Subject: Welding tractor for tank seams

We run welding crews on tank sites with our own machines, and our yard repairs them. Too many level seams are still welded by hand from scaffolding. We want a rail-guided magnetic tractor that carries and weaves a MIG torch along them. We need 300 a year and can pay about 4,500 euros each.

The tanks are upright steel shells, 1,600 mm in outside diameter and 8 mm thick, bare or primed to 0.2 mm. The tractor works on the outside and crosses finished upright seams that stand up to 3 mm proud. One set-up should weld at least 1.1 m, at up to 700 mm/min. At the end of its track the machine must stop itself and the wire feeder. If the power fails, it must stay where it is.

Our torches are straight, with a 20 mm barrel. Allow 3 kg for torch and hose. The wire should weave 15 mm to each side. The welder needs 40 mm of fine adjustment both across the seam and off the wall, while it runs.

One person sets it up, so tractor and one length of rail together may weigh 15 kg. The carrying handle must stand a 270 N pull away from the wall, and any hand lever 200 N. Supply is 24 V, 45 W in normal running. Expect spatter, grinding dust and gloves.

Our fitters should be able to change the travel motor in 30 minutes with hand tools, and to find bearings and screws at any dealer.

You would build it in your machining and sheet-metal shop. There is money for one or two simple tools but none for casting or injection dies, and two fitters do all the assembly.

---

**What the wall asks for**

1. **Load cases.** I allow 9.3 kg for the tractor. With 3 kg of torch and hose that makes 12.3 kg, or 121 N down the wall. If this acts 150 mm off the wall, it tries to tip the tractor about its lower tyres. The magnet pulls 75 mm above them, so it must give 121 × 150 / 75 = 242 N. For the drive I take the same 121 N as drag, to cover soft tyres and a snagged hose.

**Holding on without power**

2. **A permanent magnet, moved by a lever.** An electromagnet lets go when the supply fails. Magnetic wheels can't be switched off for lifting. I use two neodymium blocks of 80 × 30 × 12 mm under a steel yoke, 7 mm from the wall. I estimate about 600 N, to be tested. An eccentric with 6 mm throw lifts the pack by 12 mm. That takes about 600 × 6 / 72 = 50 N at the lever's ball.

3. **A closed belly, 5 mm off the wall.** It passes a 3 mm weld cap and keeps grinding dust off the chain. The plate is 1 mm stainless 304, because mild steel would short-circuit the magnet.

**Driving on the wall, steering on the strip**

4. **Four driven wheels and a plain rail.** A rack would give exact travel, but its teeth cost money, fill with spatter and put the drive force into the rail's feet. Silicone tyres of 60 mm drive on the shell instead, and the rail only guides and stops downward creep.

5. **Travel drive.** The worm gearmotor gives 4 N m at 6 rpm. A 26:40 spur pair makes that 6.2 N m and 3.9 rpm at the axles, before losses. On a 29.4 mm rolling radius this is about 209 N and 720 mm/min, against 121 N and 700. A 04C chain drives the second axle one to one. The worm is the brake.

6. **Rail length.** The strip is 40 × 1.5 mm stainless spring steel, rolled to this tank, on magnetic feet 252 mm apart. Seven feet would leave about 1.06 m of seam, so I use eight. They give 1.34 m between hard stops and about 1.3 m between the sensors.

7. **Hangers that swivel.** The two hangers stand 245 mm apart on a curve, so each lies 8.3° off the tractor's own plane. Fixed flat to the tractor, they would jam their rollers on the strip. Each turns on a sleeve that its screw clamps for good. The guide arms slide 77 mm to set the distance from rail to seam.

**Putting the wire in the groove**

8. **Two screw slides, back to back.** Each has a 78 mm body and a 28 mm saddle, which leaves 50 mm of stroke. An M8 screw moves 1.25 mm a turn and holds by itself; a rack and pinion would need a lock. Both saddles are one piece, and the four end plates are alike.

9. **A swinging torch.** A straight weaving slide would keep the wire's distance constant, but its ways would lie in the spatter. A shaft needs only two seals. With the tip 105 mm from the shaft, 10° gives 105 × sin 10° = 18 mm each way. The price is 1.6 mm more distance at the ends of the swing, if the torch is set square to the wall.

10. **Weave drive.** 3 kg at the tip needs 29.4 N × 0.105 m = 3.1 N m. The motor's 0.35 N m through a 30:1 worm at 40 % efficiency gives 4.2 N m, at 66°/s. The worm's 3.6° lead angle holds the torch without a brake. Worm and wheel are bought, which saves grinding and hobbing them. A stop pin limits the swing to 12°.

**Hands, heat and stray current**

11. **Handle post of 6 mm S355.** With 270 N at the grip's far end, the bending moment is 270 × 120 = 32 N m. At the hook bar's bolt hole about 26 mm of width is left, so the stress is about 206 MPa. Sheet aluminium 5052 would yield there.

12. **Lever of 42CrMo4.** 200 N at 68.5 mm on a 7.96 mm root gives about 277 MPa. Bought quenched and tempered, the bar bears more than twice that.

13. **Insulation.** A phenolic sleeve and washer separate torch and arm, and another sleeve separates slides and chassis. Welding current then can't return through the bearings.

14. **Controls and leads.** A normally closed sensor on each hanger bracket sees a vane on the rail stop. An open sensor or a broken lead stops travel that way and drops the feeder's relay. Swapped on the main board, the two sensors would stop the wrong direction, so the right one's plug has three ways in a row and the left one's two by two; neither fits the other's socket. A toggle switch alone is hard to hit in gloves. In series with it, a latching mushroom button of 29 mm sits on the hood's upper side, at least 67 mm below the rail, and cuts both drives and the feeder's relay. Sensor leads run behind the arms in clips, with a loop for the arm's stroke, and end in M8 plugs. The weave lead arches over the rear to the oscillator. The torch hose stays outside.

**Making 300 a year without casting or injection dies**

- Chassis, slides, arms and oscillator case: milled aluminium 6061. Bores that must line up are cut in one set-up where possible; inside corners follow the cutter.
- Shafts, rollers, sleeves, hubs and covers: turned, with seats for stock bearings (6001, 6901, 608, 685).
- Hood, panel, post, guards and rail: cut by laser; the hood is bent and welded.
- Tyres and hood gasket: one simple mould and one steel-rule die.
- Motors, worm set, coupling, chain, magnets, sensors and connectors: bought.

**Building and mending it**

1. Fit sockets, bushes, sprockets, chain and gear in the chassis; push the axles through, then fit tensioner and guide.
2. Lower the travel motor through the deck. Fit stirrup, cam, wheels and lever.
3. Fit main board, hood and panel, then magnet pack and belly plate.
4. Add handle, slides, oscillator and arms.
5. On site, set the rail on the wall, then the tractor. Run the hangers on from the rail's ends, tighten two wing nuts, plug in the sensors and fit the stops.

To change the travel motor, the fitter takes off handle, panel and hood from outside, unplugs the leads and undoes two mount screws. The magnet pack stays in.

**Check against the brief**

- Seam per set-up, 1.1 m: met, about 1.3 m.
- Speed, 700 mm/min: to be tested. The motor's rated speed gives 720, a margin that a low supply voltage would use up. If it falls short, a 27:39 pair on the same centres gives 767.
- Weave, 15 mm each way: met, 18 mm.
- Adjustment, 40 mm: met, 50 mm on both slides, by knobs that can be turned while it runs.
- Payload, 3 kg: met for weave torque, 3.1 of 4.2 N m; grip on the wall to be tested.
- 20 mm torch barrel: met, the vee and jaw take 16 to 22 mm.
- 3 mm weld cap: missed. The belly clears it by 2 mm and its screw heads by about 1.5 mm, but a wheel that climbs it lifts the hangers and strains the rail. The axles stand 114 mm apart, so 3 mm under one of them raises the hanger beyond it by 3 × 179 / 114 = 4.7 mm and dips the other by 3 × 66 / 114 = 1.7 mm. The hangers must get that much free play off and toward the wall; how their brackets can slide so far without twisting the strip is to be worked out. The feet must be set beside the upright seams.
- Spatter, dust and gloves: to be tested. The slides' screws and rods lie open and may need bellows; the panel knobs of 16 mm may have to grow.
- Mass, 15 kg: met by estimate, 12.5 kg; heavier feet could bring it to 13.3.
- Handle 270 N: met in the post, 206 of 355 MPa. Lever 200 N: met at the lever's root, 277 of 750 MPa. Their joints and the rail feet's switch levers are to be tested.
- 24 V: met, both motors and the inductive sensors are made for it. 45 W: to be tested. Both motors at their rated 0.9 A take 43 W before the controls, and the 5 V side's 2.5 W brings that past 45, but a level seam should need less. The draw has to be measured with 3 kg at 700 mm/min.
- Staying put without power: to be tested with the magnet pull, also on 0.2 mm of primer and with an axle on a 3 mm weld cap, which lifts the magnet's middle by up to 3 × 64 / 114 = 1.7 mm. Securing against a fall is missed: tractor and rail hang on magnets alone, so each must get a steel safety line to a fixed point above; the anchors and the jolt of a fall are to be worked out. The model below has neither these lines nor the hangers' free play yet, and both hold up its release.
- Stopping at the track's end: to be tested.
- Motor change in 30 minutes: to be tested. Dealer parts: met for bearings and nearly all screws. Lengths of 14 and 18 mm are less common, so column, post, hook bar and torch spigot take 12, 16 or 20 mm, with at least 8 mm of thread or a full nut. The post clamp's three M3 × 45 may have to be ordered, so spares go in the box.
- 300 a year with two fitters: not shown; assembly of the first machines has to be timed.
- Price, 4,500 euros: not costed; bought parts and shop hours must be added up before release. The bought worm set, the shared arms and end plates, and the lack of casting dies serve it.

Weak spots: the rail fits one tank diameter. The oscillator clears the fender by only 2.5 mm at the end of its stroke.

design.py (build123d, millimetres) builds the pieces and their assembly, and ends with product, the parts list, where each made piece names the folder of its shop programs. Its other words: bodies: what moves as one, the first standing still; joins: how the copies of a body hold; joints: a tree, each at 0 in the pose drawn; stops: copies that meet at the end of a range; loops: pins that close a linkage; couples: gears, screws, belts and cables; cables: drawn only; order: each copy with the way it comes from, and how far; show: about six seconds of the product at work; stands: false if it is held, hung or bolted down; mounted: what a wall, door or bench holds; along: threaded on before the wire is fixed; yearly: how many are made in a year; spec: the ratings, loads, sizes and flows of such a product; drives: what moves each axis; tools: tool points with their payload. Part 1 of 4:

FILE: design.py
"""Rail-guided magnetic welding tractor with a weaving torch, on the wall of an upright tank.

On the tractor X runs along the seam, Y up the wall toward the rail and Z out of the wall.
Its origin lies on the wall, under the middle of the chassis.
"""

import math
from functools import cache

from build123d import *


# Tank and rail
TANK_R, TANK_WALL, TANK_H = 800, 8, 1200
TANK_FROM, TANK_TO = -64, 84
SEAM_Z, OLD_SEAM_Z = 400, 940
TRACTOR_Z = 528
RAIL_R, RAIL_Y, RAIL_TURN = 840, 203, 11.5
RAIL_W, RAIL_T, RAIL_CORNER, RAIL_GAP = 40, 1.5, 1, 0.5
RAIL_PITCH, RAIL_CELLS, FEET = 42, 41, 8
SLOT_W, SLOT_ROW, SLOT_LONG, SLOT_SHORT, SLOT_CROSS = 4.5, 8.7, 27, 8, 21
FOOT_PITCH, FOOT_L, FOOT_H, FOOT_SCREW_X = 6 * RAIL_PITCH, 40, 38, 10.5
RAIL_L = (FEET - 1) * FOOT_PITCH - RAIL_GAP  # it ends on the middle of a foot, whose other two holes take the next length
FOOT_BACK, FOOT_AXIS, FOOT_NECK, FOOT_STEP = TANK_R - RAIL_R, -24, 31, -9.5
ROTOR_D, ROTOR_L, ROTOR_SLEEVE_D, FOOT_BORE, FOOT_WEB, FOOT_POLE, FOOT_PLUG = 25, 28, 26, 26.1, 1, 10, 1.5
SWITCH_DISC, SWITCH_DISC_D, SWITCH_STEP, SWITCH_SWING, SWITCH_SLOT, KEEPER_L, TONGUE_W, TONGUE_H = 8.2, 25.9, 1, 100, 3.2, 10, 4, 2.5
O_RING, O_RING_AT, O_RING_GROOVE, O_RING_ROOT = (23.5, 1.5), 2.1, 2, 23.6  # squeezed by 17 %
KEEPER_AT = SWITCH_DISC - SWITCH_STEP - SWITCH_SLOT / 2
SWITCH_FLAT = (FOOT_L / 2 - KEEPER_L + 0.3) * math.cos(math.radians(SWITCH_SWING / 2)) - 1.5 * math.sin(math.radians(SWITCH_SWING / 2))
POLES_AT = SWITCH_SWING / 2 - 90  # on is 10 degrees past the dead centre, where the magnet holds itself against the stop
END_STOP_AT, END_STOP_T, END_STOP_W, END_STOP_NECK, END_STOP_SHOULDER = 20 * RAIL_PITCH + FOOT_SCREW_X, 4, 12, 8, 14  # behind the strip
END_VANE_L, END_VANE_DEPTHS, END_VANE_GAP = 44, (17, 30), 1.5
SWITCH_STEM, SWITCH_TOP, SWITCH_FLAG, SWITCH_FLAG_W, SWITCH_REACH = 13, 17, 5, 7, 14

# Hangers and guide arms
HANGER_X, PIVOT_Z = 122.5, 12.5
HANGER_BACK, HANGER_T, HANGER_RIB, HANGER_HALF = 7.5, 7, 3, 37
LOBE_R, WAIST, RIB_W, BAND_W = 13.5, 45, 9, 17.5
ROLLER_X, ROLLER_Y, ROLLER_Z = 12, 24.55, -0.75
ROLLER_ROWS = (ROLLER_Y, -ROLLER_Y - 0.35)  # the upper roller carries; the lower one leaves room for the cut edges of the strip
ROLLER_D, ROLLER_ROOT, ROLLER_L, ROLLER_GROOVE, ROLLER_SEAT = 16, 9, 14.5, 2.15, 5.05
LUG_W, LUG_H, LUG_TOP, LUG_L, WEB_T, WEB_H, WEB_BACK = 17, 12, 6, 50, 9, 20, 8.5
PIVOT_D, PIVOT_FLANGE, PIVOT_FLANGE_T, PIVOT_FLOAT = 8, 10, 1.5, 0.2
PIVOT_L = LUG_H + PIVOT_FLOAT
END_SENSOR, END_SENSOR_Z, END_SENSOR_HOLES = (30, 10, 6), -38, (-4, 4)  # on the lug, behind the hanger
ARM_L, ARM_T, ARM_H, ARM_Z = 270, 12, 20, 30
HEAD_W, HEAD_L, HEAD_H, HEAD_HOLE, HEAD_SINK = 18, 16, 30, 7, 6.5
ARM_TOP = RAIL_Y - HANGER_HALF - PIVOT_FLOAT - LUG_H
END_VANE_Y = ARM_TOP + LUG_H + END_SENSOR[2] + END_VANE_GAP - RAIL_Y
ARM_SCREWS, ARM_SLOT = (56, -46), (-104, 75)  # the slot ends where the magnet lever's ball is still 25 under the rail
TICK_FIRST, TICK_STEP, TICKS, TICK_DEPTH = -95, 5, 41, 0.4
END_LEAD_D, ARM_CLIP_Y, ARM_CLIP_W, ARM_CLIP_T = 2.4, 60, 10, 1  # behind each arm a clip keeps the end sensor's lead from the tyre

# Chassis
BODY_L, BODY_FRONT, BODY_REAR, BELLY_Z, DECK_Z = 200, -52, 75, 6, 68
END_WALL, SIDE_WALL, DECK_T = 8, 10, 9
FENDER_L, FENDER_FRONT, FENDER_T = 182, -74, 8
GUARD_T, BELLY_T = 1.5, 1
MID_Y = (BODY_FRONT + BODY_REAR) / 2
PLATE_AT, PLATE_SIZE = (71, 49), (48, 26)
PLATE_RIVETS = [(x, y) for x in (-21.5, 21.5) for y in (-10.5, 10.5)]
END_SOCKET_AT, END_PLUG_ELBOW, END_PLUG_TAIL, GROMMET_D = (22, 13), 17, 20, 7  # ways of the end sensors' leads

# Travel drive
CHAIN_PITCH, CHAIN_LINKS, CHAIN_SLACK, CHAIN_H, CHAIN_Y = 6.35, 52, 1, 5.8, 58
SPROCKET_TEETH, SPROCKET_T, SPROCKET_HUB = 16, 2.8, 23
SPROCKET_R = CHAIN_PITCH / 2 / math.sin(math.pi / SPROCKET_TEETH)
AXLE_X = ((CHAIN_LINKS - SPROCKET_TEETH) * CHAIN_PITCH - CHAIN_SLACK) / 4
TENSIONER_AT, TENSIONER_D, TENSIONER_W, TENSIONER_SLOT, TENSIONER_SINK = (-18, 36), 24, 11, (34, 40), 4  # it takes up 0.5 to 2.4 mm of chain
CHAIN_W, GUIDE_L, GUIDE_T, GUIDE_LIP, GUIDE_PLAY, GUIDE_SCREWS = 6.8, 76, 7, 4, 0.4, (-20, 20)
WHEEL_D, WHEEL_W, HUB_D, TREAD_RIBS, SQUEEZE = 60, 20, 48, 40, 0.6  # the body magnet presses the tyres in
AXLE_Z = math.sqrt((TANK_R + WHEEL_D / 2 - SQUEEZE) ** 2 - AXLE_X**2) - TANK_R
GUIDE_Z = AXLE_Z - SPROCKET_R + CHAIN_H / 2 + GUIDE_PLAY + GUIDE_T / 2
AXLE_D, JOURNAL_D, CLIP_T, CLIP_GROOVE = 14, 12, 1.3, 1.35  # DIN 6799 12
WHEEL_SEAT = (BODY_REAR - BODY_FRONT) / 2
AXLE_SHOULDER, AXLE_END, HUB_L, KEY_AT = WHEEL_SEAT - 8, WHEEL_SEAT + 14.5, 15, WHEEL_SEAT + 7.5
SPROCKET_SHOULDER = CHAIN_Y - MID_Y - SPROCKET_T / 2
SPROCKET_L = AXLE_SHOULDER - SPROCKET_SHOULDER
KEYS = {10: (3, 1.8, 1.4, 14), 12: (4, 2.5, 1.8, 10), 14: (5, 3, 2.3, 14)}  # DIN 6885 by shaft: width, depth in the shaft and in the hub, length
MODULE, GEAR_TEETH, PINION_TEETH, BACKLASH = 1, 40, 26, 0.1
GEAR_Y, GEAR_W, PINION_W, GEAR_HUB, GEAR_SET = 5, 8, 9, 10, 13.5
MOTOR_SHAFT_D, PINION_HUB = 10, 20
GEAR_AT, GEAR_L = GEAR_Y - MID_Y, GEAR_W + GEAR_HUB
AXLE_GROOVES = (GEAR_AT - CLIP_GROOVE, GEAR_AT + GEAR_L)
MOTOR_Z = AXLE_Z + MODULE * (GEAR_TEETH + PINION_TEETH) / 2
MOUNT_T, MOUNT_EARS, EAR_Y, EAR_T = 8, (-24, 40), 0.3, 6
MOTOR_HOLES = [(x, z) for x in (-14, 28) for z in (-14, 14)]

# Body magnet
CAM_X, CAM_Z, CAM_D, CAM_W, THROW, CAM_SHAFT_D, CAM_FLAT = 7, 39, 26, 10, 6, 10, 6.2
PACK_Y, PACK_L, YOKE_T, RIB_T, MAGNET, MAGNET_ROW = 12, 82, 9, 5, (80, 30, 12), 22
YOKE_CHANNEL, CHANNEL_DEPTH, YOKE_SUNK, CAM_ROOM = 12, 6.5, 8.1, CAM_D / 2 + THROW + 0.3
YOKE_TOP = CAM_Z - THROW - CAM_D / 2 - 0.1 + YOKE_SUNK
PIN_X, PIN_L, PACK_SCREW_X = 34, 45, 25.5
STIRRUP_T, STIRRUP_LEG, STIRRUP_H, BRIDGE_HALF = 13, 17.5, 28, 26
BUSH_D, BUSH_FLANGE, BUSH_HEAD, END_FLOAT = 16, 22, 9, 0.3
LEVER_HUB_Y, LEVER_HUB_D, LEVER_HUB_L, LEVER_RISE = BODY_REAR + BUSH_HEAD + END_FLOAT, 18, 19, 18
LEVER_CONE, LEVER_L, LEVER_BALL, LEVER_ROOT, LEVER_SPIGOT, LEVER_OFF = 12, 68, 8.3, 8, 11, 186
STOP_ARM_D, STOP_ARM_W, STOP_ARM_T, STOP_R, HUB_PIN = 20, 10, 10, 15, 7
STOP_Y = BODY_FRONT - BUSH_HEAD - END_FLOAT - STOP_ARM_T / 2

# Control box
BOX_LEFT, BOX_RIGHT, BOX_FRONT, BOX_REAR = -91, 46.5, BODY_FRONT, 72
HOOD_T, HOOD_BEND, SIDE_T, SLOPE, SOCKET_HOLE = 3, 3, 3, 10, 16.5
BOX_X, BOX_W = (BOX_LEFT + BOX_RIGHT) / 2, BOX_RIGHT - BOX_LEFT
HOOD_GASKET_T, HOOD_LIFT, PANEL_GASKET_T, PANEL_LIFT = 3, 2, 1.5, 1  # each foam gasket, free and squeezed
CLEAT_L, CLEAT_T, CLEAT_H, CLEAT_SCREWS, FRONT_CLEATS, SIDE_CLEAT_Y, HOOD_SCREW_Z = 24, 6, 10, (-8, 8), (-47, 47), 53, 6.5
SHELF_Z, SHELF_T, RISER_Y, RISER_SEAT = 20, 2, 26, 4  # the cover of the motor's well, over the deck
NOTCH_X, NOTCH_W, NOTCH_TOP, NOTCH_DRAFT, MOTOR_LEAD_Z = 22, 8, 14.5, 10, 10.5  # the way of the travel motor's lead
CLIPS, CLIP_Y = {"switches": -23, "weave": 2, "feeder": 46}, 10
GROMMETS = [(BOX_X + s * 61, 33) for s in (1, -1)]
PANEL_Y, PANEL_Z, PANEL_SIZE, PANEL_T, OPENING, OPENING_R = 21, 122.5, (135, 85), 1.5, (122, 70), 4
ROWS = (24, 0, -24)
PANEL_SCREWS = [(x, y) for x in (-61.5, 61.5) for y in (-37.5, 37.5)]
SMALL_WINDOW, LARGE_WINDOW, WINDOW_LAP = (18.5, 16.5), (24.5, 16.5), 1.5
SMALL_WINDOWS, LARGE_WINDOWS = [(45.5, y) for y in ROWS], [(-4.5, y) for y in ROWS[1:]]
KNOBS = [(x, y) for x in (24.5, -32.5) for y in ROWS]
TOGGLES, PUSH_AT, BUTTON_AT = [(-53.5, y) for y in ROWS[:2]], (-53.5, ROWS[2]), (-4.5, ROWS[0])
LAMPS = [(6.5, 29.5), (6.5, 24), (6.5, 18.5), (-15.5, 29.5), (-15.5, 24)]
FEEDER_AT, POWER_AT, WEAVE_PLUG_AT, PLUG_HOLES, PLUG_TURN = (-37, 114), (-70, 90), (-41, -55.5), 9.5, -25
STOP_BUTTON_AT, STOP_BUTTON_DEPTH = (18, 92), 28  # on the hood's upper side, under the magnet lever's swing
SOCKET_SCREWS = [(x, y) for x in (-PLUG_HOLES, PLUG_HOLES) for y in (-PLUG_HOLES, PLUG_HOLES)]
BOARD_T, DISPLAY_GAP, DISPLAY_X, DISPLAY_SIZE = 1.6, 10, 9, (102, 64)
MAIN_AT, MAIN_SIZE, SPACER_L = (BOX_X, 48.5), (116, 39), 5
MAIN_HOLES = [(x, y) for x in (-36, 36) for y in (-15.5, 15.5)]
PLUGS = {"power": (-48, 2), "main switch": (-14, -15), "switches": (-25.3, -15), "feeder": (53, 0), "weave": (2.3, -15), "motor": (22.5, 15.5),
         "right end": (46, -16), "left end": (-46, -16), "display": (-3, 16), "stop": (45, -9.5)}  # on the main board
RIBBON_AT, SWITCH_DEPTH, LUG_PITCH = (-20, 12), 14, 4.7

# Handle and cable hook
HANDLE_Y, HANDLE_Z, GRIP_D, GRIP_L, GRIP_FLUTES = -19, 212, 25, 117, 8
POST_W, POST_T, POST_FOOT, POST_BASE, POST_KNEES = 31, 6, 42, 44, (110, 150)
POST_SCREWS = [(y, z) for y in (-13, 13) for z in (49, DECK_Z - DECK_T / 2)]
BAR_W, BAR_T, BAR_BEND, BAR_X, BAR_L, BAR_DROP, BAR_SKEW = 25, 4, 4, 28, 91, 42, 8.5  # 29 of room for gloved fingers under the grip
BAR_ARM, BAR_TAB, BAR_BOLT, BAR_SLOT, BAR_SLOT_W, HOOK_AT, HOOK_TURN = (-3, 21), 31, 20, (12, 84), 8, 58, 56
HOOK_L, HOOK_W, HOOK_WIRE, HOOK_HEAD, HOOK_SEAT = 62, 20, 4, 18, 5.3

# Slides
SLIDE_L, SLIDE_W, SLIDE_BACK, SLIDE_FRONT, SLIDE_FLOOR, CHANNEL_W = 78, 57, -11, 8, 3, 39
END_T, ROD_D, ROD_Y, ROD_SEAT, SADDLE_L, NUT_D, LEAD = 8, 8, 12.5, 4, 28, 12, 1.25
SADDLE_SHIFT, ROD_BUSH_D, ROD_BUSH_L, SCREW_BUSH_D, THRUST_D = 18, 10, 12, 8, 12  # the shift ends the cross stroke short of the control box
SADDLE_DROP = 5  # of the height slide's half, toward the wall: it ends that stroke with the oscillator clear of the fender
END_SCREWS = [(x, y) for x in (-6.5, 3.5) for y in (-24, 24)]
HEIGHT_AT, CROSS_AT, CROSS_PAD = (138, -3, 199), (121, -16, 191.5), 4
SLIDE_TRAVEL, SCREW_SHOULDER = SLIDE_L - SADDLE_L, SLIDE_L / 2 - 0.05
KNOB_D, KNOB_H, KNOB_NECK, KNOB_NECK_L, KNOB_DISH, KNOB_FLUTES = 41, 20, 16, 24, 7, 10
KNOB_AT, KNOB_BORE, KNOB_SET = SLIDE_L / 2 + END_T + 1, 32, 8
WING_BOLTS, BACK_HOLES = (3, -33.5), [(y, z) for y in (-14, 14) for z in (-34, -14)]
COLUMN_T, COLUMN_FOOT, COLUMN_TOP, COLUMN_POST, SLEEVE_D, SLEEVE_L, RING_D = 30, 9, 122, 20, 26, 20, 32
COLUMN_SCREWS = [(x, y) for x in (62, 80) for y in (-9, 9)]
RING_Z = COLUMN_TOP + 2
RING_H, RING_SCREW_Y, RING_EAR = HEIGHT_AT[2] - SLIDE_L / 2 - END_T - RING_Z, 17.5, 12

# Oscillator, about the point where the weave shaft passes under the worm
WEAVE_AT, WEAVE_RANGE = (69, -112, 110), 10
CASE_W, CASE_HALF, CASE_STEP, NECK_W, CHAMBER_D = 58, 27, 16, 38, 34
WORM_D, WORM_L, WHEEL_TEETH, WORM_WHEEL_W, WORM_BACKLASH = 16, 22, 30, 8, 0.04
WORM_Z = (WORM_D + MODULE * WHEEL_TEETH) / 2
WORM_LEAD = math.pi * MODULE
WORM_HELIX = math.degrees(math.atan(MODULE / WORM_D))
WORM_SEAT, WORM_HUB_D, WORM_PIN_AT, WORM_SHAFT_D, WORM_SHIM, WORM_PIN_X = 17, 12.4, -14, 8, 0.2, -9
WORM_END, WORM_JOURNAL, COUPLING_AT, COUPLING_D, COUPLING_HUB = WORM_SEAT + 7, WORM_SHAFT_D + 0.005, 35, 16, 7
VANE_X, VANE_R, VANE_HUB, VANE_T, VANE_FLOOR, WEAVE_STOP, WEAVE_STOP_D, WEAVE_STOP_L = 11, 16, 11, 8, 10, 12, 6, 16
SENSOR_Z, SENSOR_TIP, SENSOR_L = -1.5, VANE_R + 0.5, 25
COVER_D, COVER_T, COVER_SPIGOT, COVER_PCD = 50, 3, 8, 43
WEAVE_SHOULDER = CASE_W / 2 - COVER_T - COVER_SPIGOT - 0.05
BRACKET_T, FLANGE_HOLES, FLANGE_BORE = 8, 22, 40
BRACKET_SLOT = (-49.5, 28)
ADAPTER_T, ADAPTER_L, ADAPTER_HOLES, ADAPTER_SINK, MOTOR_PCD, WEAVE_MOTOR_L, CAP_HOLES = 11, 26, 15.5, 6, 30, 100, 14.5
ADAPTER_SPIGOT = CASE_HALF - WORM_END - WORM_SHIM
SHIELD_SIZE, SHIELD_AT, SHIELD_GAP, SHIELD_T = (57, 50), (-5.5, -35), 8, 2
SHIELD_HOLES = [(x, -19) for x in (-8, 8)]
PLUG_YS = (14.5, -14.5)

# Torch holder
TORCH_TILT, BLOCK_X, BLOCK_W, BLOCK_H, BLOCK_TOP, BLOCK_CAP, BLOCK_HOLES = 5, -47, 18, 42, 24, 10, 13.5
TORCH_X, TORCH_D, WIRE_TIP = -81, 20, 105
SWIVEL_D, SWIVEL_RING, SWIVEL_Y, SWIVEL_L, SWIVEL_SCREW, TORCH_ARM_T = 16, 26, 15, 19, -17, 6
INSULATOR_D, INSULATOR_FLANGE = 19, 1.5
CLAMP_H, CLAMP_LIP, STUD_X, JAW_PIN, JAW_BACK, TONGUE, FORK_FLOOR = 28, 1.5, -18, (16.5, -12.5), 17, 12, -5
VEE = TORCH_D / 2 * math.sqrt(2)  # the jaw closes 15 degrees on a barrel of 16, and opens 9 for one of 22
SPRING_L, SPRING_FREE, SPRING_COILS, SPRING_D, SPRING_WIRE, CLAMP_NUT_D = 9, 11.5, 2, 12, 1.7, 44

TIGHT, SNUG = 0.02, 0.01  # seats of pressed pins and bearing rings, and of thin bearing rings
PITCH = {3: 0.5, 4: 0.7, 5: 0.8, 6: 1, 8: 1.25}
CLEARANCE = {3: 3.4, 4: 4.5, 5: 5.5, 6: 6.6, 8: 9}
CUT = Mode.SUBTRACT
FACES = {"+Z": Rot(0, 0, 0), "-Z": Rot(180, 0, 0), "+X": Rot(0, 90, 0), "-X": Rot(0, -90, 0), "+Y": Rot(-90, 0, 0), "-Y": Rot(90, 0, 0)}
SIDES = ((1, "+X"), (-1, "-X"))


def facing(way, x=0, y=0, z=0):
    """A place whose own Z points that way."""
    return Pos(x, y, z) * FACES[way]


def polar(radius, degrees):
    return radius * math.cos(math.radians(degrees)), radius * math.sin(math.radians(degrees))


def rim(corners):
    """A face through corners (x, y), (x, y, radius) or (x, y, -chamfer)."""
    points, turns = [Vector(c[0], c[1]) for c in corners], []
    for k, corner in enumerate(corners):
        at, size = points[k], corner[2] if len(corner) > 2 else 0
        back, on = (points[k - 1] - at).normalized(), (points[(k + 1) % len(points)] - at).normalized()
        half = math.radians(back.get_angle(on)) / 2
        reach = size / math.tan(half) if size > 0 else -size
        crown = at + (back + on).normalized() * (size / math.sin(half) - size) if size > 0 else None
        turns.append((at + back * reach, crown, at + on * reach))
    edges = []
    for (start, crown, end), following in zip(turns, turns[1:] + turns[:1]):
        if crown is not None:
            edges.append(Edge.make_three_point_arc(start, crown, end))
        elif (end - start).length > 1e-6:
            edges.append(Edge.make_line(start, end))
        if (following[0] - end).length > 1e-6:
            edges.append(Edge.make_line(end, following[0]))
    face = Face(Wire(edges))
    return face if face.normal_at().Z > 0 else -face


class Outline(BaseSketchObject):
    """A sketch through corners, each sharp, rounded or chamfered."""

    def __init__(self, *corners, mode=Mode.ADD):
        super().__init__(rim(corners), mode=mode)


class Patch(Outline):
    """A rectangle between limits."""

    def __init__(self, x0, x1, y0, y1, radius=0, mode=Mode.ADD):
        super().__init__((x0, y0, radius), (x1, y0, radius), (x1, y1, radius), (x0, y1, radius), mode=mode)


class Block(BasePartObject):
    """A box between limits."""

    def __init__(self, x0, x1, y0, y1, z0, z1, mode=Mode.ADD):
        super().__init__(Solid.make_box(x1 - x0, y1 - y0, z1 - z0, Plane((x0, y0, z0))), mode=mode)


class Turned(BasePartObject):
    """A revolve about Z of corners (radius, z)."""

    def __init__(self, *corners, mode=Mode.ADD):
        super().__init__(Solid.revolve(Plane.XZ * rim(corners), 360, Axis.Z), mode=mode)


class Bore(Turned):
    """A hole down from its place with a flat floor; lead: a chamfer at the mouth."""

    def __init__(self, d, depth, lead=0):
        mouth = [(d / 2 + lead, 0), (d / 2, -lead)] if lead else [(d / 2, 0)]
        super().__init__((0, 0), *mouth, (d / 2, -depth), (0, -depth), mode=CUT)


class Drilled(Turned):
    """A blind hole with the drill's point."""

    def __init__(self, d, depth):
        super().__init__((0, 0), (d / 2, 0), (d / 2, -depth), (0, -depth - 0.3 * d), mode=CUT)


class Tapped(Turned):
    """A blind tapped hole, drilled three pitches deeper than its thread."""

    def __init__(self, size, depth):
        core, floor = (size - PITCH[size]) / 2, depth + 3 * PITCH[size]
        super().__init__((0, 0), (size / 2, 0), (size / 2, -depth), (core, -depth), (core, -floor), (0, -floor - 0.6 * core), mode=CUT)


class Sunk(Bore):
    """A clearance hole for an ISO 10642 countersunk screw."""

    def __init__(self, size, depth):
        super().__init__(CLEARANCE[size], depth, lead=(2.24 * size + 0.1 - CLEARANCE[size]) / 2)


class Teeth(BaseSketchObject):
    """An involute gear of 20 degrees, with a tooth on +X; shift: of the profile, half of which the tips follow."""

    def __init__(self, count, backlash, shift=0):
        pitch, thicker = MODULE * count / 2, 2 * shift * math.tan(math.radians(20))
        base, tip, root = pitch * math.cos(math.radians(20)), pitch + MODULE + shift / 2, pitch - 1.25 * MODULE + shift
        involute = lambda r: math.tan(math.acos(min(base / r, 1))) - math.acos(min(base / r, 1))
        half = lambda r: math.degrees((math.pi * MODULE / 2 + thicker - backlash) / 2 / pitch + involute(pitch) - involute(r))
        edges, step = [], 360 / count
        for a in (k * step for k in range(count)):
            edges += [
                Edge.make_three_point_arc(*(polar(r, a - half(r)) for r in (root, pitch + shift / 2, tip))),
                Edge.make_line(polar(tip, a - half(tip)), polar(tip, a + half(tip))),
                Edge.make_three_point_arc(*(polar(r, a + half(r)) for r in (tip, pitch + shift / 2, root))),
                Edge.make_line(polar(root, a + half(root)), polar(root, a + step - half(root))),
            ]
        super().__init__(Face(Wire(edges)))


class Keyway(Block):
    """Through a hub, on +X."""

    def __init__(self, shaft, z0, z1):
        width, _, depth, _ = KEYS[shaft]
        super().__init__(0, shaft / 2 + depth, -width / 2, width / 2, z0, z1, mode=CUT)


class Keyseat(BasePartObject):
    """In a shaft, on +X, with its middle at the place."""

    def __init__(self, shaft):
        super().__init__(key(shaft), mode=CUT)


@cache
def key(shaft):
    """The parallel key of that shaft, as it lies in its seat."""
    width, depth, _, length = KEYS[shaft]
    r, a = width / 2, length / 2
    return Solid.extrude(Plane.YZ.offset(shaft / 2 - depth) * rim([(-r, -a, r), (r, -a, r), (r, a, r), (-r, a, r)]), (width, 0, 0))


# ---------------------------------------------------------------- Places

TRACTOR = Pos(0, 0, TRACTOR_Z) * Rot(90, 0, 0)


def on_rail(degrees):
    """On the rail's face, that far round the tank from the tractor."""
    return Pos(0, RAIL_Y, -TANK_R) * Rot(0, degrees, 0) * Pos(0, 0, RAIL_R)


def along_rail(length):
    return math.degrees(length / (RAIL_R - RAIL_T / 2))


HANGER_TURN = math.degrees(math.asin(HANGER_X / (RAIL_R + PIVOT_Z)))
PIVOT_HEIGHT = polar(RAIL_R + PIVOT_Z, HANGER_TURN)[0] - TANK_R
FOOT_PLACES = [TRACTOR * on_rail(RAIL_TURN + along_rail((k - (FEET - 1) / 2) * FOOT_PITCH)) for k in range(FEET)]
RAIL_SCREWS = [[(FOOT_SCREW_X, y) for y in (-SLOT_ROW, SLOT_ROW)], *[[(s * FOOT_SCREW_X, s * SLOT_ROW) for s in (1, -1)]] * (FEET - 2), [(-FOOT_SCREW_X, y) for y in (-SLOT_ROW, SLOT_ROW)]]
END_STOPS = [TRACTOR * on_rail(RAIL_TURN + s * along_rail(END_STOP_AT)) for s in (1, -1)]
HANGERS = [TRACTOR * on_rail(s * HANGER_TURN) for s in (1, -1)]
END_SENSORS = [TRACTOR * facing("+Y", s * HANGER_X, ARM_TOP + LUG_H, PIVOT_HEIGHT + END_SENSOR_Z) * Rot(0, 0, 90 - 90 * s) for s in (1, -1)]
ARM_CLIPS = [TRACTOR * facing("-Z", s * (BODY_L + ARM_T) / 2, ARM_CLIP_Y, ARM_Z - ARM_H / 2) * Rot(0, 0, 90 - 90 * s) for s in (1, -1)]  # own X: away from the chassis
ROLLERS = [h * Pos(s * ROLLER_X, y, ROLLER_Z) for h, s in zip(HANGERS, (1, -1)) for y in ROLLER_ROWS]
AXLES = [TRACTOR * facing("+Y", x, MID_Y, AXLE_Z) * Rot(0, 0, 90) for x in (-AXLE_X, AXLE_X)]  # own X: toward the wall
WHEELS = [a * FACES[way] * Pos(0, 0, WHEEL_SEAT) for a in AXLES for way in ("+Z", "-Z")]
MOTOR = TRACTOR * facing("+Y", -AXLE_X, -MOUNT_T / 2, MOTOR_Z)
TENSIONER = TRACTOR * facing("-Y", TENSIONER_AT[0], BODY_REAR - SIDE_WALL, TENSIONER_AT[1])
END_SOCKETS = [TRACTOR * facing(way, s * BODY_L / 2, *END_SOCKET_AT) for s, way in SIDES]
PACK = TRACTOR * Pos(CAM_X, PACK_Y, YOKE_TOP)
CAM_SHAFT = TRACTOR * facing("+Y", CAM_X, 0, CAM_Z)
LEVER_SEAT = Pos(-LEVER_HUB_D / 2 + LEVER_CONE / 2 * math.tan(math.radians(LEVER_RISE)), 0, LEVER_HUB_L + LEVER_CONE / 2) * Rot(0, LEVER_RISE - 90, 0)
PANEL_ON_BOX = Pos(0, PANEL_Y, PANEL_Z - DECK_Z) * Rot(-SLOPE, 0, 0)
BOX = TRACTOR * Pos(BOX_X, 0, DECK_Z)
PANEL = BOX * PANEL_ON_BOX
ROOF_ON_BOX = PANEL_ON_BOX * Pos(0, 0, -PANEL_T - PANEL_LIFT)
WEAVE_SOCKET = BOX * ROOF_ON_BOX * Pos(WEAVE_PLUG_AT)
CLEATS_ON_BOX = [Pos(x, BOX_FRONT + HOOD_T) for x in FRONT_CLEATS] + [Pos(s * (BOX_W / 2 - SIDE_T), SIDE_CLEAT_Y) * Rot(0, 0, 90 * s) for s in (1, -1)]  # own Y: into the box
FEEDER_SOCKET = TRACTOR * facing("-X", BOX_LEFT, *FEEDER_AT) * Rot(0, 0, 90)
POWER_ON_BOX = facing("+Y", POWER_AT[0] - BOX_X, BOX_REAR, POWER_AT[1] - DECK_Z)
POWER_SOCKET = BOX * POWER_ON_BOX
STOP_BUTTON_ON_BOX = facing("+Y", STOP_BUTTON_AT[0] - BOX_X, BOX_REAR, STOP_BUTTON_AT[1] - DECK_Z)
STOP_BUTTON = BOX * STOP_BUTTON_ON_BOX
MAIN_BOARD = TRACTOR * Pos(*MAIN_AT, DECK_Z + SPACER_L)
DISPLAY_BOARD = PANEL * Pos(DISPLAY_X, 0, -PANEL_T - DISPLAY_GAP - BOARD_T)
BAR_ON_POST = Pos(0, HANDLE_Y, HANDLE_Z - BAR_DROP)
ALONG_BAR = Pos(BAR_X, 0) * Rot(0, 0, -BAR_SKEW)
BAR_HOLE = (BAR_ON_POST * Pos(0, sum(BAR_ARM) / 2, -BAR_BOLT)).position
BAR = TRACTOR * Pos(-BODY_L / 2, 0, 0) * BAR_ON_POST
HOOK = BAR * ALONG_BAR * Pos(0, HOOK_AT) * Rot(0, 0, HOOK_TURN)
HEIGHT = TRACTOR * Pos(HEIGHT_AT) * Rot(0, 0, 180)
CROSS = TRACTOR * facing("+Y", *CROSS_AT)
SLIDES = [HEIGHT, CROSS]
SADDLE_HALF = (HEIGHT_AT[0] - CROSS_AT[0]) / 2
SADDLE = TRACTOR * Pos(CROSS_AT[0] + SADDLE_HALF, HEIGHT_AT[1], CROSS_AT[2])
ON_SADDLE = [facing("+Z", SADDLE_HALF, 0, -SADDLE_DROP), facing("+Y", -SADDLE_HALF, -SADDLE_SHIFT)]
SLIDE_ENDS = [s * FACES[way] * Pos(0, 0, SLIDE_L / 2) for s in SLIDES for way in ("+Z", "-Z")]
RING = TRACTOR * Pos(*HEIGHT_AT[:2], RING_Z)
RING_HOLES = [(-x, y) for x, y in END_SCREWS if x > 0 or y < 0]
CASE = TRACTOR * Pos(WEAVE_AT)
WORM = CASE * facing("+Y", 0, 0, WORM_Z)
COVERS_ON_CASE = [facing(way, s * CASE_W / 2) * Rot(0, 0, 90 + 90 * s) for s, way in SIDES]
COVER_SCREWS = [polar(COVER_PCD / 2, a) for a in (0, 120, 240)]
ADAPTER_SCREWS = [(x, y) for x in (-ADAPTER_HOLES, ADAPTER_HOLES) for y in (-ADAPTER_HOLES, ADAPTER_HOLES)]
MOTOR_SCREWS = [polar(MOTOR_PCD / 2, a) for a in (45, 135, 225, 315)]
FLANGE_SCREWS = [(y, z) for y in (-FLANGE_HOLES, FLANGE_HOLES) for z in (-FLANGE_HOLES, FLANGE_HOLES)]
HOLDER = CASE * Rot(-TORCH_TILT, 0, 0)
BLOCK = HOLDER * Pos(BLOCK_X, 0, 0)
TORCH = HOLDER * Pos(TORCH_X, 0, 0)
BELLY_SCREWS = [(s * (BODY_L - END_WALL) / 2, y) for s in (1, -1) for y in (-28, 40)] + [(x, y) for x in (-44, 44) for y in (BODY_FRONT + SIDE_WALL / 2, BODY_REAR - SIDE_WALL / 2)]
GUARD_SCREWS = [(x, DECK_Z - FENDER_T / 2) for x in (-75, 0, 75)]
CLEAT_HOLES = [c * Pos(x, CLEAT_T / 2) for c in CLEATS_ON_BOX for x in CLEAT_SCREWS]
SIDE_XS = (BOX_LEFT + SIDE_T / 2, BOX_RIGHT - SIDE_T / 2)
STOPS = [tuple(c + a + b for c, a, b in zip((CAM_X, CAM_Z), polar(STOP_R, arm), polar(STOP_ARM_W / 2 + 4, arm + side))) for arm, side in ((-90, 90), (-90 - LEVER_OFF, -90))]


# ---------------------------------------------------------------- Rail and feet


def rail_slots():
    """The rail's pattern in the flat, from its middle: x, y, overall length and direction of each slot."""
    cells = [(k - (RAIL_CELLS - 1) / 2) * RAIL_PITCH for k in range(RAIL_CELLS)]
    slots = [(x, y, SLOT_LONG, 0) for x in cells for y in (-SLOT_ROW, SLOT_ROW)]
    ends = [(s * ((RAIL_L + RAIL_GAP) / 2 - FOOT_SCREW_X), y, SLOT_W, 0) for s in (1, -1) for y in (-SLOT_ROW, SLOT_ROW)]
    return slots + ends + [(x, 0, SLOT_SHORT, 90) for x in cells] + [(x + RAIL_PITCH / 2, 0, SLOT_CROSS, 90) for x in (cells[0] - RAIL_PITCH, *cells)]


def make_rail():
    """Spring strip; the origin is the middle of its face. Flat, it would spring to any work's curve; here it is rolled to this tank's."""
    half = along_rail(RAIL_L / 2)
    round_tank = lambda degrees: Pos(0, 0, -RAIL_R) * Rot(0, degrees, 0) * Pos(0, 0, RAIL_R)
    with BuildPart() as rail:
        with BuildSketch(Plane(round_tank(-half) * Plane.YZ.location)):
            Patch(-RAIL_W / 2, RAIL_W / 2, -RAIL_T, 0)
        revolve(axis=Axis((0, 0, -RAIL_R), (0, 1, 0)), revolution_arc=2 * half)
        for s in (1, -1):
            with BuildSketch(Plane(round_tank(s * half) * Rot(0, 0, 90 - 90 * s))):
                Patch(-RAIL_CORNER, RAIL_CORNER, -RAIL_W, RAIL_W)
                Patch(-RAIL_W, 0.01, -RAIL_W / 2 - 0.01, RAIL_W / 2 + 0.01, RAIL_CORNER, mode=CUT)
            extrude(amount=2 * RAIL_T, both=True, mode=CUT)
        add(Compound([round_tank(along_rail(x)) * Pos(0, y) * Rot(0, 0, turn) * slot_punch(length) for x, y, length, turn in rail_slots()]), mode=CUT, clean=False)
    return rail.part


@cache
def slot_punch(length):
    a, r = length / 2, SLOT_W / 2
    face = rim([(-a, -r, r), (a, -r, r), (a, r, r), (-a, r, r)]) if a > r else Face(Wire.make_circle(r))
    return Solid.extrude(Pos(0, 0, 1) * face, (0, 0, -RAIL_T - 2))


def make_rail_foot():
    """Two steel poles round the bore of a turning magnet; the thin webs between them saturate."""
    notch, web = 5, FOOT_BORE / 2 + FOOT_WEB
    bevel = FOOT_L / 2 - notch - FOOT_POLE
    with BuildPart() as foot:
        with BuildSketch(Plane.XZ):
            Outline((-FOOT_L / 2, FOOT_BACK, -bevel), (FOOT_L / 2, FOOT_BACK, -bevel), (FOOT_L / 2, 0), (-FOOT_L / 2, 0))
            with Locations((0, -RAIL_R)):
                Circle(RAIL_R - RAIL_T, mode=Mode.INTERSECT)
            Patch(-3.5, 3.5, FOOT_AXIS + web, 10, 3.4, mode=CUT)
            Patch(-notch, notch, FOOT_BACK - 10, FOOT_AXIS - web, 3.4, mode=CUT)
        extrude(amount=FOOT_H / 2, both=True)
        with Locations(Rot(0, 0, 0), Rot(0, 0, 180)):  # room for the rollers' flanges
            Block(-FOOT_L, FOOT_L, FOOT_NECK / 2, FOOT_H, FOOT_STEP, 0, mode=CUT)
        with Locations(facing("+Y", 0, FOOT_H / 2, FOOT_AXIS)):
            Bore(FOOT_BORE, FOOT_H, lead=0.5)
        with Locations((0, 0, -RAIL_T)), GridLocations(2 * FOOT_SCREW_X, 2 * SLOT_ROW, 2, 2):
            Tapped(4, 8)
        with Locations(facing("+X", FOOT_L / 2, FOOT_H / 2 - KEEPER_AT, FOOT_AXIS)):
            Bore(3, FOOT_L / 2 - 5)
    return foot.part


def make_foot_plug():
    """Shuts the foot's bore below the magnet."""
    with BuildPart() as plug:
        with BuildSketch():
            Circle(ROTOR_SLEEVE_D / 2)
        extrude(amount=FOOT_PLUG)
    return plug.part


def make_rotor_sleeve():
    """The rotor's journal, bonded over the magnet and the switch's step. It runs greased in the foot, so the magnet's plating touches nothing."""
    bore, r = ROTOR_D / 2 + 0.03, ROTOR_SLEEVE_D / 2
    with BuildPart() as sleeve:
        Turned((bore, -ROTOR_L), (r, -ROTOR_L, -0.2), (r, SWITCH_STEP), (bore, SWITCH_STEP))
    return sleeve.part


def make_rail_stop():
    """The upper roller's rear flange meets its edge. Its vane reaches the end sensor first: by 20 mm on this tank, 14 on flat plate and 6 inside a tank of 1500. It moves to the last length of a longer rail."""
    t, (near, far) = END_STOP_T, END_VANE_DEPTHS
    with BuildPart() as stop:
        with BuildSketch():
            Patch(-END_STOP_W / 2, END_STOP_W / 2, -END_STOP_SHOULDER, RAIL_W / 2)
        extrude(amount=-t)
        with BuildSketch(Plane.YZ):
            Outline((0, 0), (END_VANE_Y, 0, 2 * t), (END_VANE_Y, -far), (END_VANE_Y + t, -far), (END_VANE_Y + t, -t, t), (0, -t))
        extrude(amount=END_STOP_NECK / 2, both=True)
        with BuildSketch(Plane.XZ.offset(-END_VANE_Y)):
            Patch(-END_VANE_L / 2, END_VANE_L / 2, -far, -near, 1)
        extrude(amount=-t)
        with GridLocations(0, 2 * SLOT_ROW, 1, 2):
            Bore(4, t)
    return stop.part


def make_foot_switch():
    """Turns the foot's magnet by a tongue along its poles. The keeper's tip in its slot holds it in and stops it; at both ends the flag stands 40 degrees off the wall. An O-ring above the slot shuts the bore."""
    r, stem, step = SWITCH_DISC_D / 2, SWITCH_STEM / 2, SWITCH_STEP - SWITCH_DISC
    low, high = -O_RING_AT - O_RING_GROOVE / 2, -O_RING_AT + O_RING_GROOVE / 2
    with BuildPart() as switch:
        Turned((0, -SWITCH_DISC), (ROTOR_D / 2, -SWITCH_DISC), (ROTOR_D / 2, step), (r, step), (r, low), (O_RING_ROOT / 2, low), (O_RING_ROOT / 2, high), (r, high),
               (r, 0, -0.3), (stem, 0), (stem, SWITCH_TOP), (0, SWITCH_TOP))
        Block(SWITCH_FLAT, r, -r, r, step, step + SWITCH_SLOT, mode=CUT)
        with BuildSketch(Plane.XY.offset(SWITCH_TOP)):
            Patch(-SWITCH_FLAG_W / 2, SWITCH_FLAG_W / 2, -SWITCH_REACH, 0)
            Circle(SWITCH_REACH, mode=Mode.INTERSECT)
        extrude(amount=-SWITCH_FLAG)
        with BuildSketch(Plane.XY.offset(-SWITCH_DISC)):
            SlotOverall(ROTOR_D - 3, TONGUE_W, rotation=POLES_AT)
        extrude(amount=-TONGUE_H)
    return switch.part


# ---------------------------------------------------------------- Hangers and arms


def make_hanger_plate():
    front, lobe_y = HANGER_BACK + HANGER_T, HANGER_HALF - LOBE_R
    with BuildPart() as plate:
        with BuildSketch(Plane.XY.offset(HANGER_BACK)) as outline:
            with GridLocations(0, 2 * lobe_y, 1, 2):
                SlotCenterToCenter(2 * ROLLER_X, 2 * LOBE_R)
            Rectangle(WAIST, 2 * lobe_y)
            fillet(outline.vertices().filter_by(lambda v: abs(v.Y) < lobe_y - 1), 3.5)
        extrude(amount=HANGER_T)
        with BuildSketch(Plane.XY.offset(front)) as cross:
            Rectangle(RIB_W, 2 * HANGER_HALF)
            Rectangle(WAIST, BAND_W)
            fillet(cross.vertices().filter_by(lambda v: abs(v.X) < RIB_W and abs(v.Y) < BAND_W), 3.5)
        extrude(amount=HANGER_RIB)
        with Locations(*[(x, y, front) for x in (-ROLLER_X, ROLLER_X) for y in ROLLER_ROWS]):
            Bore(5.1, HANGER_T)
        with Locations(*[facing("-Z", x, y, HANGER_BACK) for x in (-ROLLER_X, ROLLER_X) for y in ROLLER_ROWS]):  # a washer spreads the roller's clamp
            Bore(10.5, 1)
        with Locations(facing("-Y", 0, -HANGER_HALF, PIVOT_Z)):
            Tapped(5, 14)
        with Locations(*[facing(way, s * WAIST / 2, 0, PIVOT_Z) for s, way in SIDES]):
            Tapped(3, 5)
    return plate.part


def make_roller(stock=0):
    r, root, end, groove, seat = ROLLER_D / 2, ROLLER_ROOT / 2, ROLLER_L / 2, ROLLER_GROOVE / 2, (11 - SNUG) / 2 - stock
    half = [(root, groove), (r, groove), (r, end, -0.5), (seat, end, -0.3 - stock), (seat, end - ROLLER_SEAT), (3.5, end - ROLLER_SEAT)]
    with BuildPart() as roller:  # seats for two 685 bearings; the spacer is 0.1 longer than the land, so the screw loads no ball
        Turned(*half, *[(c[0], -c[1], *c[2:]) for c in reversed(half)])
    return roller.part


def make_hanger_bracket():
    """The lug swivels on the hanger's pivot sleeve, at the origin. The slotted web sets its height off the wall, and there the tractor is parted from its hangers."""
    back = LUG_TOP - LUG_L
    with BuildPart() as bracket:
        with BuildSketch(Plane.XZ):
            Patch(-LUG_W / 2, LUG_W / 2, back, LUG_TOP)
        extrude(amount=-LUG_H)
        with BuildSketch(Plane.YZ):
            Outline((LUG_H, back), (LUG_H, 0), (0, 0), (0, -WEB_BACK, 3.2), (-WEB_H, -WEB_BACK, 2), (-WEB_H, back, 2))
            with Locations((-HEAD_L / 2, (back - WEB_BACK) / 2)):
                SlotCenterToCenter(20, CLEARANCE[6], rotation=90, mode=CUT)
        extrude(amount=WEB_T / 2, both=True)
        with Locations(facing("-Y")):
            Bore(PIVOT_D, LUG_H)
            Bore(PIVOT_FLANGE + 0.5, PIVOT_FLANGE_T)
        with Locations(*[facing("+Y", x, LUG_H, END_SENSOR_Z) for x in END_SENSOR_HOLES]):
            Tapped(3, 7)
    return bracket.part


def make_pivot_sleeve():
    """The swivel screw clamps it to the hanger plate for good. It is longer than the lug, which rests on its flange and turns freely."""
    bore, r = 2.6, PIVOT_D / 2 - 0.025
    with BuildPart() as sleeve:
        Turned((bore, 0), (PIVOT_FLANGE / 2, 0), (PIVOT_FLANGE / 2, PIVOT_FLANGE_T), (r, PIVOT_FLANGE_T), (r, PIVOT_L, -0.2), (bore, PIVOT_L))
    return sleeve.part


def arm_ticks():
    """Each tick of the arm's scale: y, and how far it reaches in from both edges."""
    return [(TICK_FIRST + k * TICK_STEP, 2.5 if k % 2 else 4) for k in range(TICKS)]


def make_guide_arm():
    """The origin is on its inner face, level with the chassis's middle."""
    neck = ARM_TOP - HEAD_L
    with BuildPart() as arm:
        with BuildSketch(Plane.YZ):
            Outline((ARM_TOP - ARM_L, -ARM_H / 2, 6), (neck, -ARM_H / 2, 3.2), (neck, 1.5 - HEAD_H / 2), (ARM_TOP, 0),
                    (neck, HEAD_H / 2 - 1.5), (neck, ARM_H / 2, 3.2), (ARM_TOP - ARM_L, ARM_H / 2, 6))
            with Locations((sum(ARM_SLOT) / 2, 0)):
                SlotOverall(ARM_SLOT[1] - ARM_SLOT[0] + 6, CLEARANCE[6], mode=CUT)
        extrude(amount=ARM_T)
        with BuildSketch(Plane.YZ):
            Patch(neck, ARM_TOP, -HEAD_H / 2, HEAD_H / 2, 1.5)
        extrude(amount=HEAD_W)
        with Locations(*[facing("-X", 0, ARM_TOP - HEAD_L / 2, z) for z in (-HEAD_HOLE, HEAD_HOLE)]):
            Bore(6, HEAD_W)
            Bore(10.5, HEAD_SINK)
        ticks = [Pos(x, y, s * ARM_H / 2) * Rot(0, 0, turn) * tick(reach) for y, reach in arm_ticks() for s in (1, -1) for x, turn in ((0, 0), (ARM_T, 180))]
        add(Compound(ticks), mode=CUT, clean=False)
    return arm.part


@cache
def tick(reach):
    """The stroke of a 90 degree engraver."""
    half = [(0, -TICK_DEPTH), (TICK_DEPTH, 0), (0, TICK_DEPTH)]
    end = Solid.revolve(Pos(reach, 0) * Plane.YZ.location * rim(half), -180, Axis((reach, 0, 0), (0, 0, 1)))
    return Solid.extrude(Plane.YZ * rim([*half, (-TICK_DEPTH, 0)]), (reach, 0, 0)) + end

# ---------------------------------------------------------------- Chassis and travel drive


def make_chassis():
    half, ceiling = BODY_L / 2, DECK_Z - DECK_T
    front, rear = BODY_FRONT + SIDE_WALL, BODY_REAR - SIDE_WALL
    with BuildPart() as chassis:
        with BuildSketch(Plane.XY.offset(BELLY_Z)):
            Patch(-half, half, BODY_FRONT, BODY_REAR, 3)
        extrude(amount=DECK_Z - BELLY_Z)
        with BuildSketch(Plane.XY.offset(DECK_Z)):  # fender over the lower wheels
            Outline((-FENDER_L / 2, BODY_FRONT), (-FENDER_L / 2, FENDER_FRONT), (FENDER_L / 2, FENDER_FRONT), (FENDER_L / 2, BODY_FRONT))
        extrude(amount=FENDER_T, dir=(0, 0, -1))
        with BuildSketch(Plane.XY.offset(BELLY_Z)):  # gear room
            Patch(END_WALL - half, half - END_WALL, front, rear, 6.5)
        extrude(amount=ceiling - BELLY_Z, mode=CUT)
        with Locations((CAM_X, PACK_Y, DECK_Z)), GridLocations(2 * PIN_X, 0, 2, 1):  # seats of the magnet's guide pins
            Bore(8 - TIGHT, DECK_T, lead=0.4)
        with BuildSketch(Plane.XY.offset(DECK_Z)):  # well of the travel motor and its pinion
            Outline((-78, front, 3.2), (40, front, 3.2), (40, -3.2, 3.2), (-22, -3.2, 1), (-22, 5.2, 3.2), (-41, 5.2, 1), (-41, 24, 3.2), (-78, 24, 3.2))
            with Locations((CAM_X, PACK_Y)):  # the stirrup's bridge rises into it
                RectangleRounded(2 * BRIDGE_HALF + 3, STIRRUP_T + 3, 3.2)
        extrude(amount=-DECK_T, mode=CUT)
        for way, y in (("+Y", BODY_REAR), ("-Y", BODY_FRONT)):
            with Locations(*[facing(way, x, y, AXLE_Z) for x in (-AXLE_X, AXLE_X)]):  # seats of the 6001 bearings, with end play so that the wheel screws can't preload them
                Bore(28 - TIGHT, 8.1, lead=0.5)
                Bore(24, SIDE_WALL)
            with Locations(facing(way, CAM_X, y, CAM_Z)):
                Bore(BUSH_D, SIDE_WALL, lead=0.5)
        for width, depth in ((CLEARANCE[5], SIDE_WALL), (10.5, TENSIONER_SINK)):  # slot of the tensioner's screw
            with BuildSketch(Plane.XZ.offset(-BODY_REAR)):
                with Locations((TENSIONER_AT[0], sum(TENSIONER_SLOT) / 2)):
                    SlotCenterToCenter(TENSIONER_SLOT[1] - TENSIONER_SLOT[0], width, rotation=90)
            extrude(amount=depth, mode=CUT)
        with Locations(*[facing("+Y", x, BODY_REAR, GUIDE_Z) for x in GUIDE_SCREWS]):
            Sunk(3, SIDE_WALL)
        with Locations(*[facing(way, s * half, *END_SOCKET_AT) for s, way in SIDES]):  # M8 x 1, for the end sensors' sockets
            Bore(8, END_WALL)
        with Locations(*[facing("-Y", x, BODY_FRONT, z) for x, z in STOPS]):
            Bore(8 - TIGHT, SIDE_WALL, lead=0.4)
        with Locations(*[facing("-Y", x, FENDER_FRONT, z) for x, z in GUARD_SCREWS]):
            Tapped(3, 8)
        with Locations(*[facing("-Z", x, y, BELLY_Z) for x, y in BELLY_SCREWS]):
            Tapped(3, 8)
        with Locations(*[facing(way, s * half, ARM_SCREWS[0], ARM_Z) for s, way in SIDES]):
            Bore(6, END_WALL + 2)
        with Locations(*[facing(way, s * half, ARM_SCREWS[1], ARM_Z) for s, way in SIDES]):
            Tapped(6, 13)
        with Locations(*[facing("-X", -half, y, z) for y, z in POST_SCREWS if z < ceiling]):
            Bore(5, END_WALL)
        with Locations(*[facing("-X", -half, y, z) for y, z in POST_SCREWS if z > ceiling]):
            Tapped(5, 12)
        with Locations((0, 0, DECK_Z)):
            with Locations((BOX_X, 0)):
                with Locations(*CLEAT_HOLES[:4]):
                    Tapped(3, 8)
                with Locations(*CLEAT_HOLES[4:]):
                    Bore(3, DECK_T)
            with Locations(*[(x - AXLE_X, EAR_Y) for x in MOUNT_EARS]):
                Bore(4, DECK_T)
            with Locations(MAIN_AT), Locations(*MAIN_HOLES):
                Bore(3, DECK_T)
            with Locations(*[(x, HEIGHT_AT[1] + y) for x, y in COLUMN_SCREWS]):
                Bore(5, DECK_T)
            with Locations(*GROMMETS):  # the sockets' small plugs pass them
                Bore(GROMMET_D, DECK_T)
            with Locations(PLATE_AT), Locations(*PLATE_RIVETS):
                Drilled(2, 5)
    return chassis.part


def make_belly_plate():
    """Shuts the gear room, 5 off the wall. The magnet pulls through it, and its filings drop off when it is lifted."""
    with BuildPart() as plate:
        with BuildSketch():
            Patch(-BODY_L / 2, BODY_L / 2, BODY_FRONT, BODY_REAR, 3)
            with Locations(*BELLY_SCREWS):
                Circle(CLEARANCE[3] / 2, mode=CUT)
        extrude(amount=BELLY_T)
    return plate.part


def make_spatter_guard():
    with BuildPart() as guard:
        with BuildSketch():
            Patch(-FENDER_L / 2, FENDER_L / 2, BELLY_Z + 2, DECK_Z, 2)
            with Locations(*GUARD_SCREWS):
                Circle(CLEARANCE[3] / 2, mode=CUT)
        extrude(amount=GUARD_T)
    return guard.part


def make_nameplate():
    with BuildPart() as plate:
        with BuildSketch():
            RectangleRounded(*PLATE_SIZE, 1.5)
            with Locations(*PLATE_RIVETS):
                Circle(1.1, mode=CUT)
        extrude(amount=1)
    return plate.part


def make_axle():
    """The sprocket is clamped between its shoulder and the rear bearing; the gear stands between two clips."""
    r, journal = AXLE_D / 2, JOURNAL_D / 2
    grooves = [c for z in AXLE_GROOVES for c in ((r, z), (journal, z), (journal, z + CLIP_GROOVE), (r, z + CLIP_GROOVE))]
    with BuildPart() as axle:
        Turned((0, -AXLE_END), (journal, -AXLE_END, -0.5), (journal, -AXLE_SHOULDER), (r, -AXLE_SHOULDER, -0.3), *grooves,
               (r, SPROCKET_SHOULDER, -0.3), (journal, SPROCKET_SHOULDER), (journal, AXLE_END, -0.5), (0, AXLE_END))
        with Locations(*[(0, 0, z) for z in (-KEY_AT, KEY_AT, SPROCKET_SHOULDER + SPROCKET_L / 2)]):
            Keyseat(JOURNAL_D)
        with Locations((0, 0, GEAR_AT + GEAR_L / 2)):
            Keyseat(AXLE_D)
        with Locations(facing("+Z", z=AXLE_END), facing("-Z", z=-AXLE_END)):
            Tapped(5, 10)
    return axle.part


def make_wheel_hub():
    r, bore = HUB_D / 2, JOURNAL_D / 2 + 0.01
    with BuildPart() as hub:
        Turned((bore, 0, -0.4), (8.5, 0), (8.5, 1), (r, 1), (r, WHEEL_W + 1), (r - 5, WHEEL_W + 1, -0.5), (r - 5, HUB_L), (bore, HUB_L))
        Keyway(JOURNAL_D, 0, HUB_L)
    return hub.part


def make_tyre():
    """Silicone of 70 Shore A."""
    with BuildPart() as tyre:
        with BuildSketch(Plane.XY.offset(1)):
            Circle(WHEEL_D / 2)
            Circle(HUB_D / 2, mode=CUT)
            with PolarLocations(WHEEL_D / 2, TREAD_RIBS, start_angle=180 / TREAD_RIBS):
                Circle(0.7, mode=CUT)
        extrude(amount=WHEEL_W)
    return tyre.part


def make_sprocket():
    """For 04C roller chain. Its hub nests in the wall's bore until the axle comes."""
    seat, flank, tip = 1.7, 28, SPROCKET_R + 1.5
    apex = SPROCKET_R - seat / math.sin(math.radians(flank))
    out, side = polar(6.5, flank)
    with BuildPart() as sprocket:
        with BuildSketch():
            Circle(tip)
            with PolarLocations(apex, SPROCKET_TEETH):
                Outline((0, 0, seat), (out, -side), (out, side), mode=CUT)
        extrude(amount=SPROCKET_T)
        Turned((0, 0), (SPROCKET_HUB / 2, 0), (SPROCKET_HUB / 2, SPROCKET_L - 0.5, -0.5), (8.5, SPROCKET_L - 0.5), (8.5, SPROCKET_L), (0, SPROCKET_L))
        with Locations(facing("-Z")):
            Bore(JOURNAL_D + 0.02, SPROCKET_L, lead=0.4)
        Keyway(JOURNAL_D, 0, SPROCKET_L)
    return sprocket.part


def make_chain_tensioner():
    """A disc under the chain's outer run. From outside, the key slides its screw along the wall's slot and clamps it there; the disc always covers the slot."""
    with BuildPart() as tensioner:
        Turned((2.5, 0), (TENSIONER_D / 2, 0, -0.5), (TENSIONER_D / 2, TENSIONER_W, -0.5), (2.5, TENSIONER_W))
    return tensioner.part


def make_chain_guide():
    """Its lip stands between the chain's inner run and the body magnet, and takes the magnet's side pull. The origin is on the rear wall, between its screws."""
    half, face = GUIDE_L / 2, CHAIN_Y - CHAIN_W / 2 - GUIDE_PLAY - BODY_REAR + SIDE_WALL
    back = face - GUIDE_LIP
    with BuildPart() as guide:
        Block(-half, half, back, 0, -GUIDE_T / 2, GUIDE_T / 2)
        with BuildSketch(Plane.XY.offset(-GUIDE_T / 2)):  # with a lead-in at each end
            Outline((-half, back), (half, back), (half, face - 2), (half - 8, face), (8 - half, face), (-half, face - 2))
        extrude(amount=-CHAIN_H - 2 * GUIDE_PLAY)
        with Locations(*[facing("+Y", x) for x in GUIDE_SCREWS]):
            Bore(3, -back)
    return guide.part


def spur_gear(teeth, width, hub_d, shaft):
    with BuildPart() as gear:
        with BuildSketch():
            Teeth(teeth, BACKLASH)
        extrude(amount=width)
        Turned((0, 0), (hub_d / 2 + 1, 0), (hub_d / 2 + 1, width), (hub_d / 2, width, 0.8), (hub_d / 2, GEAR_L, -0.5), (0, GEAR_L))
        with Locations(facing("-Z")):
            Bore(shaft + 0.02, GEAR_L, lead=0.4)
        Keyway(shaft, 0, GEAR_L)
    return gear.part


def make_axle_gear():
    return spur_gear(GEAR_TEETH, GEAR_W, 24, AXLE_D)


def make_pinion():
    """The key drives it; the set screw only keeps its place."""
    gear = spur_gear(PINION_TEETH, PINION_W, PINION_HUB, MOTOR_SHAFT_D)
    with BuildPart() as pinion:
        add(gear)
        with Locations(facing("-X", -PINION_HUB / 2, 0, GEAR_SET)):
            Bore(5, 8)
    return pinion.part


def make_motor_mount():
    """Hangs through the deck on two ears; the origin is the motor's shaft, on the motor's side."""
    deck, left, right = MOTOR_Z - DECK_Z, -19, 33.5
    with BuildPart() as mount:
        with BuildSketch():
            Patch(left, right, -20, 20, 3)
            Patch(MOUNT_EARS[0] - 4, MOUNT_EARS[1] + 4.5, deck - EAR_T, deck)
        extrude(amount=MOUNT_T)
        with Locations((0, 0, MOUNT_T)):
            Bore(14, MOUNT_T)
            with Locations(*MOTOR_HOLES):
                Sunk(4, MOUNT_T)
        with Locations(*[facing("-Y", x, deck - EAR_T, MOUNT_T / 2 + EAR_Y) for x in MOUNT_EARS]):
            Bore(CLEARANCE[4], EAR_T)
    return mount.part


# ---------------------------------------------------------------- Body magnet


def make_magnet_yoke():
    """The blocks seat against its rib, with unlike poles to the wall."""
    half, rib = MAGNET_ROW + MAGNET[1] / 2, MAGNET_ROW - MAGNET[1] / 2 - 0.05
    with BuildPart() as yoke:  # the origin is on its top
        Block(-PACK_L / 2, PACK_L / 2, -half, half, -YOKE_T, 0)
        Block(-PACK_L / 2, PACK_L / 2, -rib, rib, -YOKE_T - RIB_T, 0)
        Block(-YOKE_CHANNEL / 2, YOKE_CHANNEL / 2, -half, half, -CHANNEL_DEPTH, 0, mode=CUT)  # the shaft lies in it when the pack is up
        with BuildSketch():
            RectangleRounded(2 * CAM_ROOM, CAM_W + 1.5, 3.2)  # no wider than the cam needs, as the flux passes beside it
        extrude(amount=-YOKE_SUNK, mode=CUT)
        for x, d in ((PACK_SCREW_X, CLEARANCE[4]), (PIN_X, 8.5)):
            with GridLocations(2 * x, 0, 2, 1):
                Bore(d, YOKE_T + RIB_T)
    return yoke.part


def make_stirrup():
    """Rides on the guide pins and hangs on the cam by its bridge."""
    side = [(PACK_L / 2, 0), (PACK_L / 2, STIRRUP_LEG, 1), (BRIDGE_HALF, STIRRUP_LEG, 3.2), (BRIDGE_HALF, STIRRUP_H, 4)]
    with BuildPart() as stirrup:
        with BuildSketch(Plane.XZ):
            Outline(*side, *[(-c[0], *c[1:]) for c in reversed(side)])
            Patch(-CAM_ROOM, CAM_ROOM, -10, CAM_D + 0.15 - YOKE_SUNK, 3.5, mode=CUT)
        extrude(amount=STIRRUP_T / 2, both=True)
        with Locations(*[(x, 0, STIRRUP_LEG) for x in (-PIN_X, PIN_X)]):
            Bore(8.1, STIRRUP_LEG, lead=0.4)
        with Locations(*[facing("-Z", x) for x in (-PACK_SCREW_X, PACK_SCREW_X)]):
            Tapped(4, 9)
    return stirrup.part


def make_cam():
    with BuildPart() as cam:
        Turned((0, -CAM_W / 2), (CAM_D / 2, -CAM_W / 2, -0.5), (CAM_D / 2, CAM_W / 2, -0.5), (0, CAM_W / 2))
        with Locations((0, -THROW, CAM_W / 2)):
            Bore(CAM_SHAFT_D + 0.02, CAM_W, lead=0.4)
        with Locations(facing("+Y", 0, CAM_D / 2, 0)):
            Bore(6, CAM_D / 2 + THROW - 2)
    return cam.part
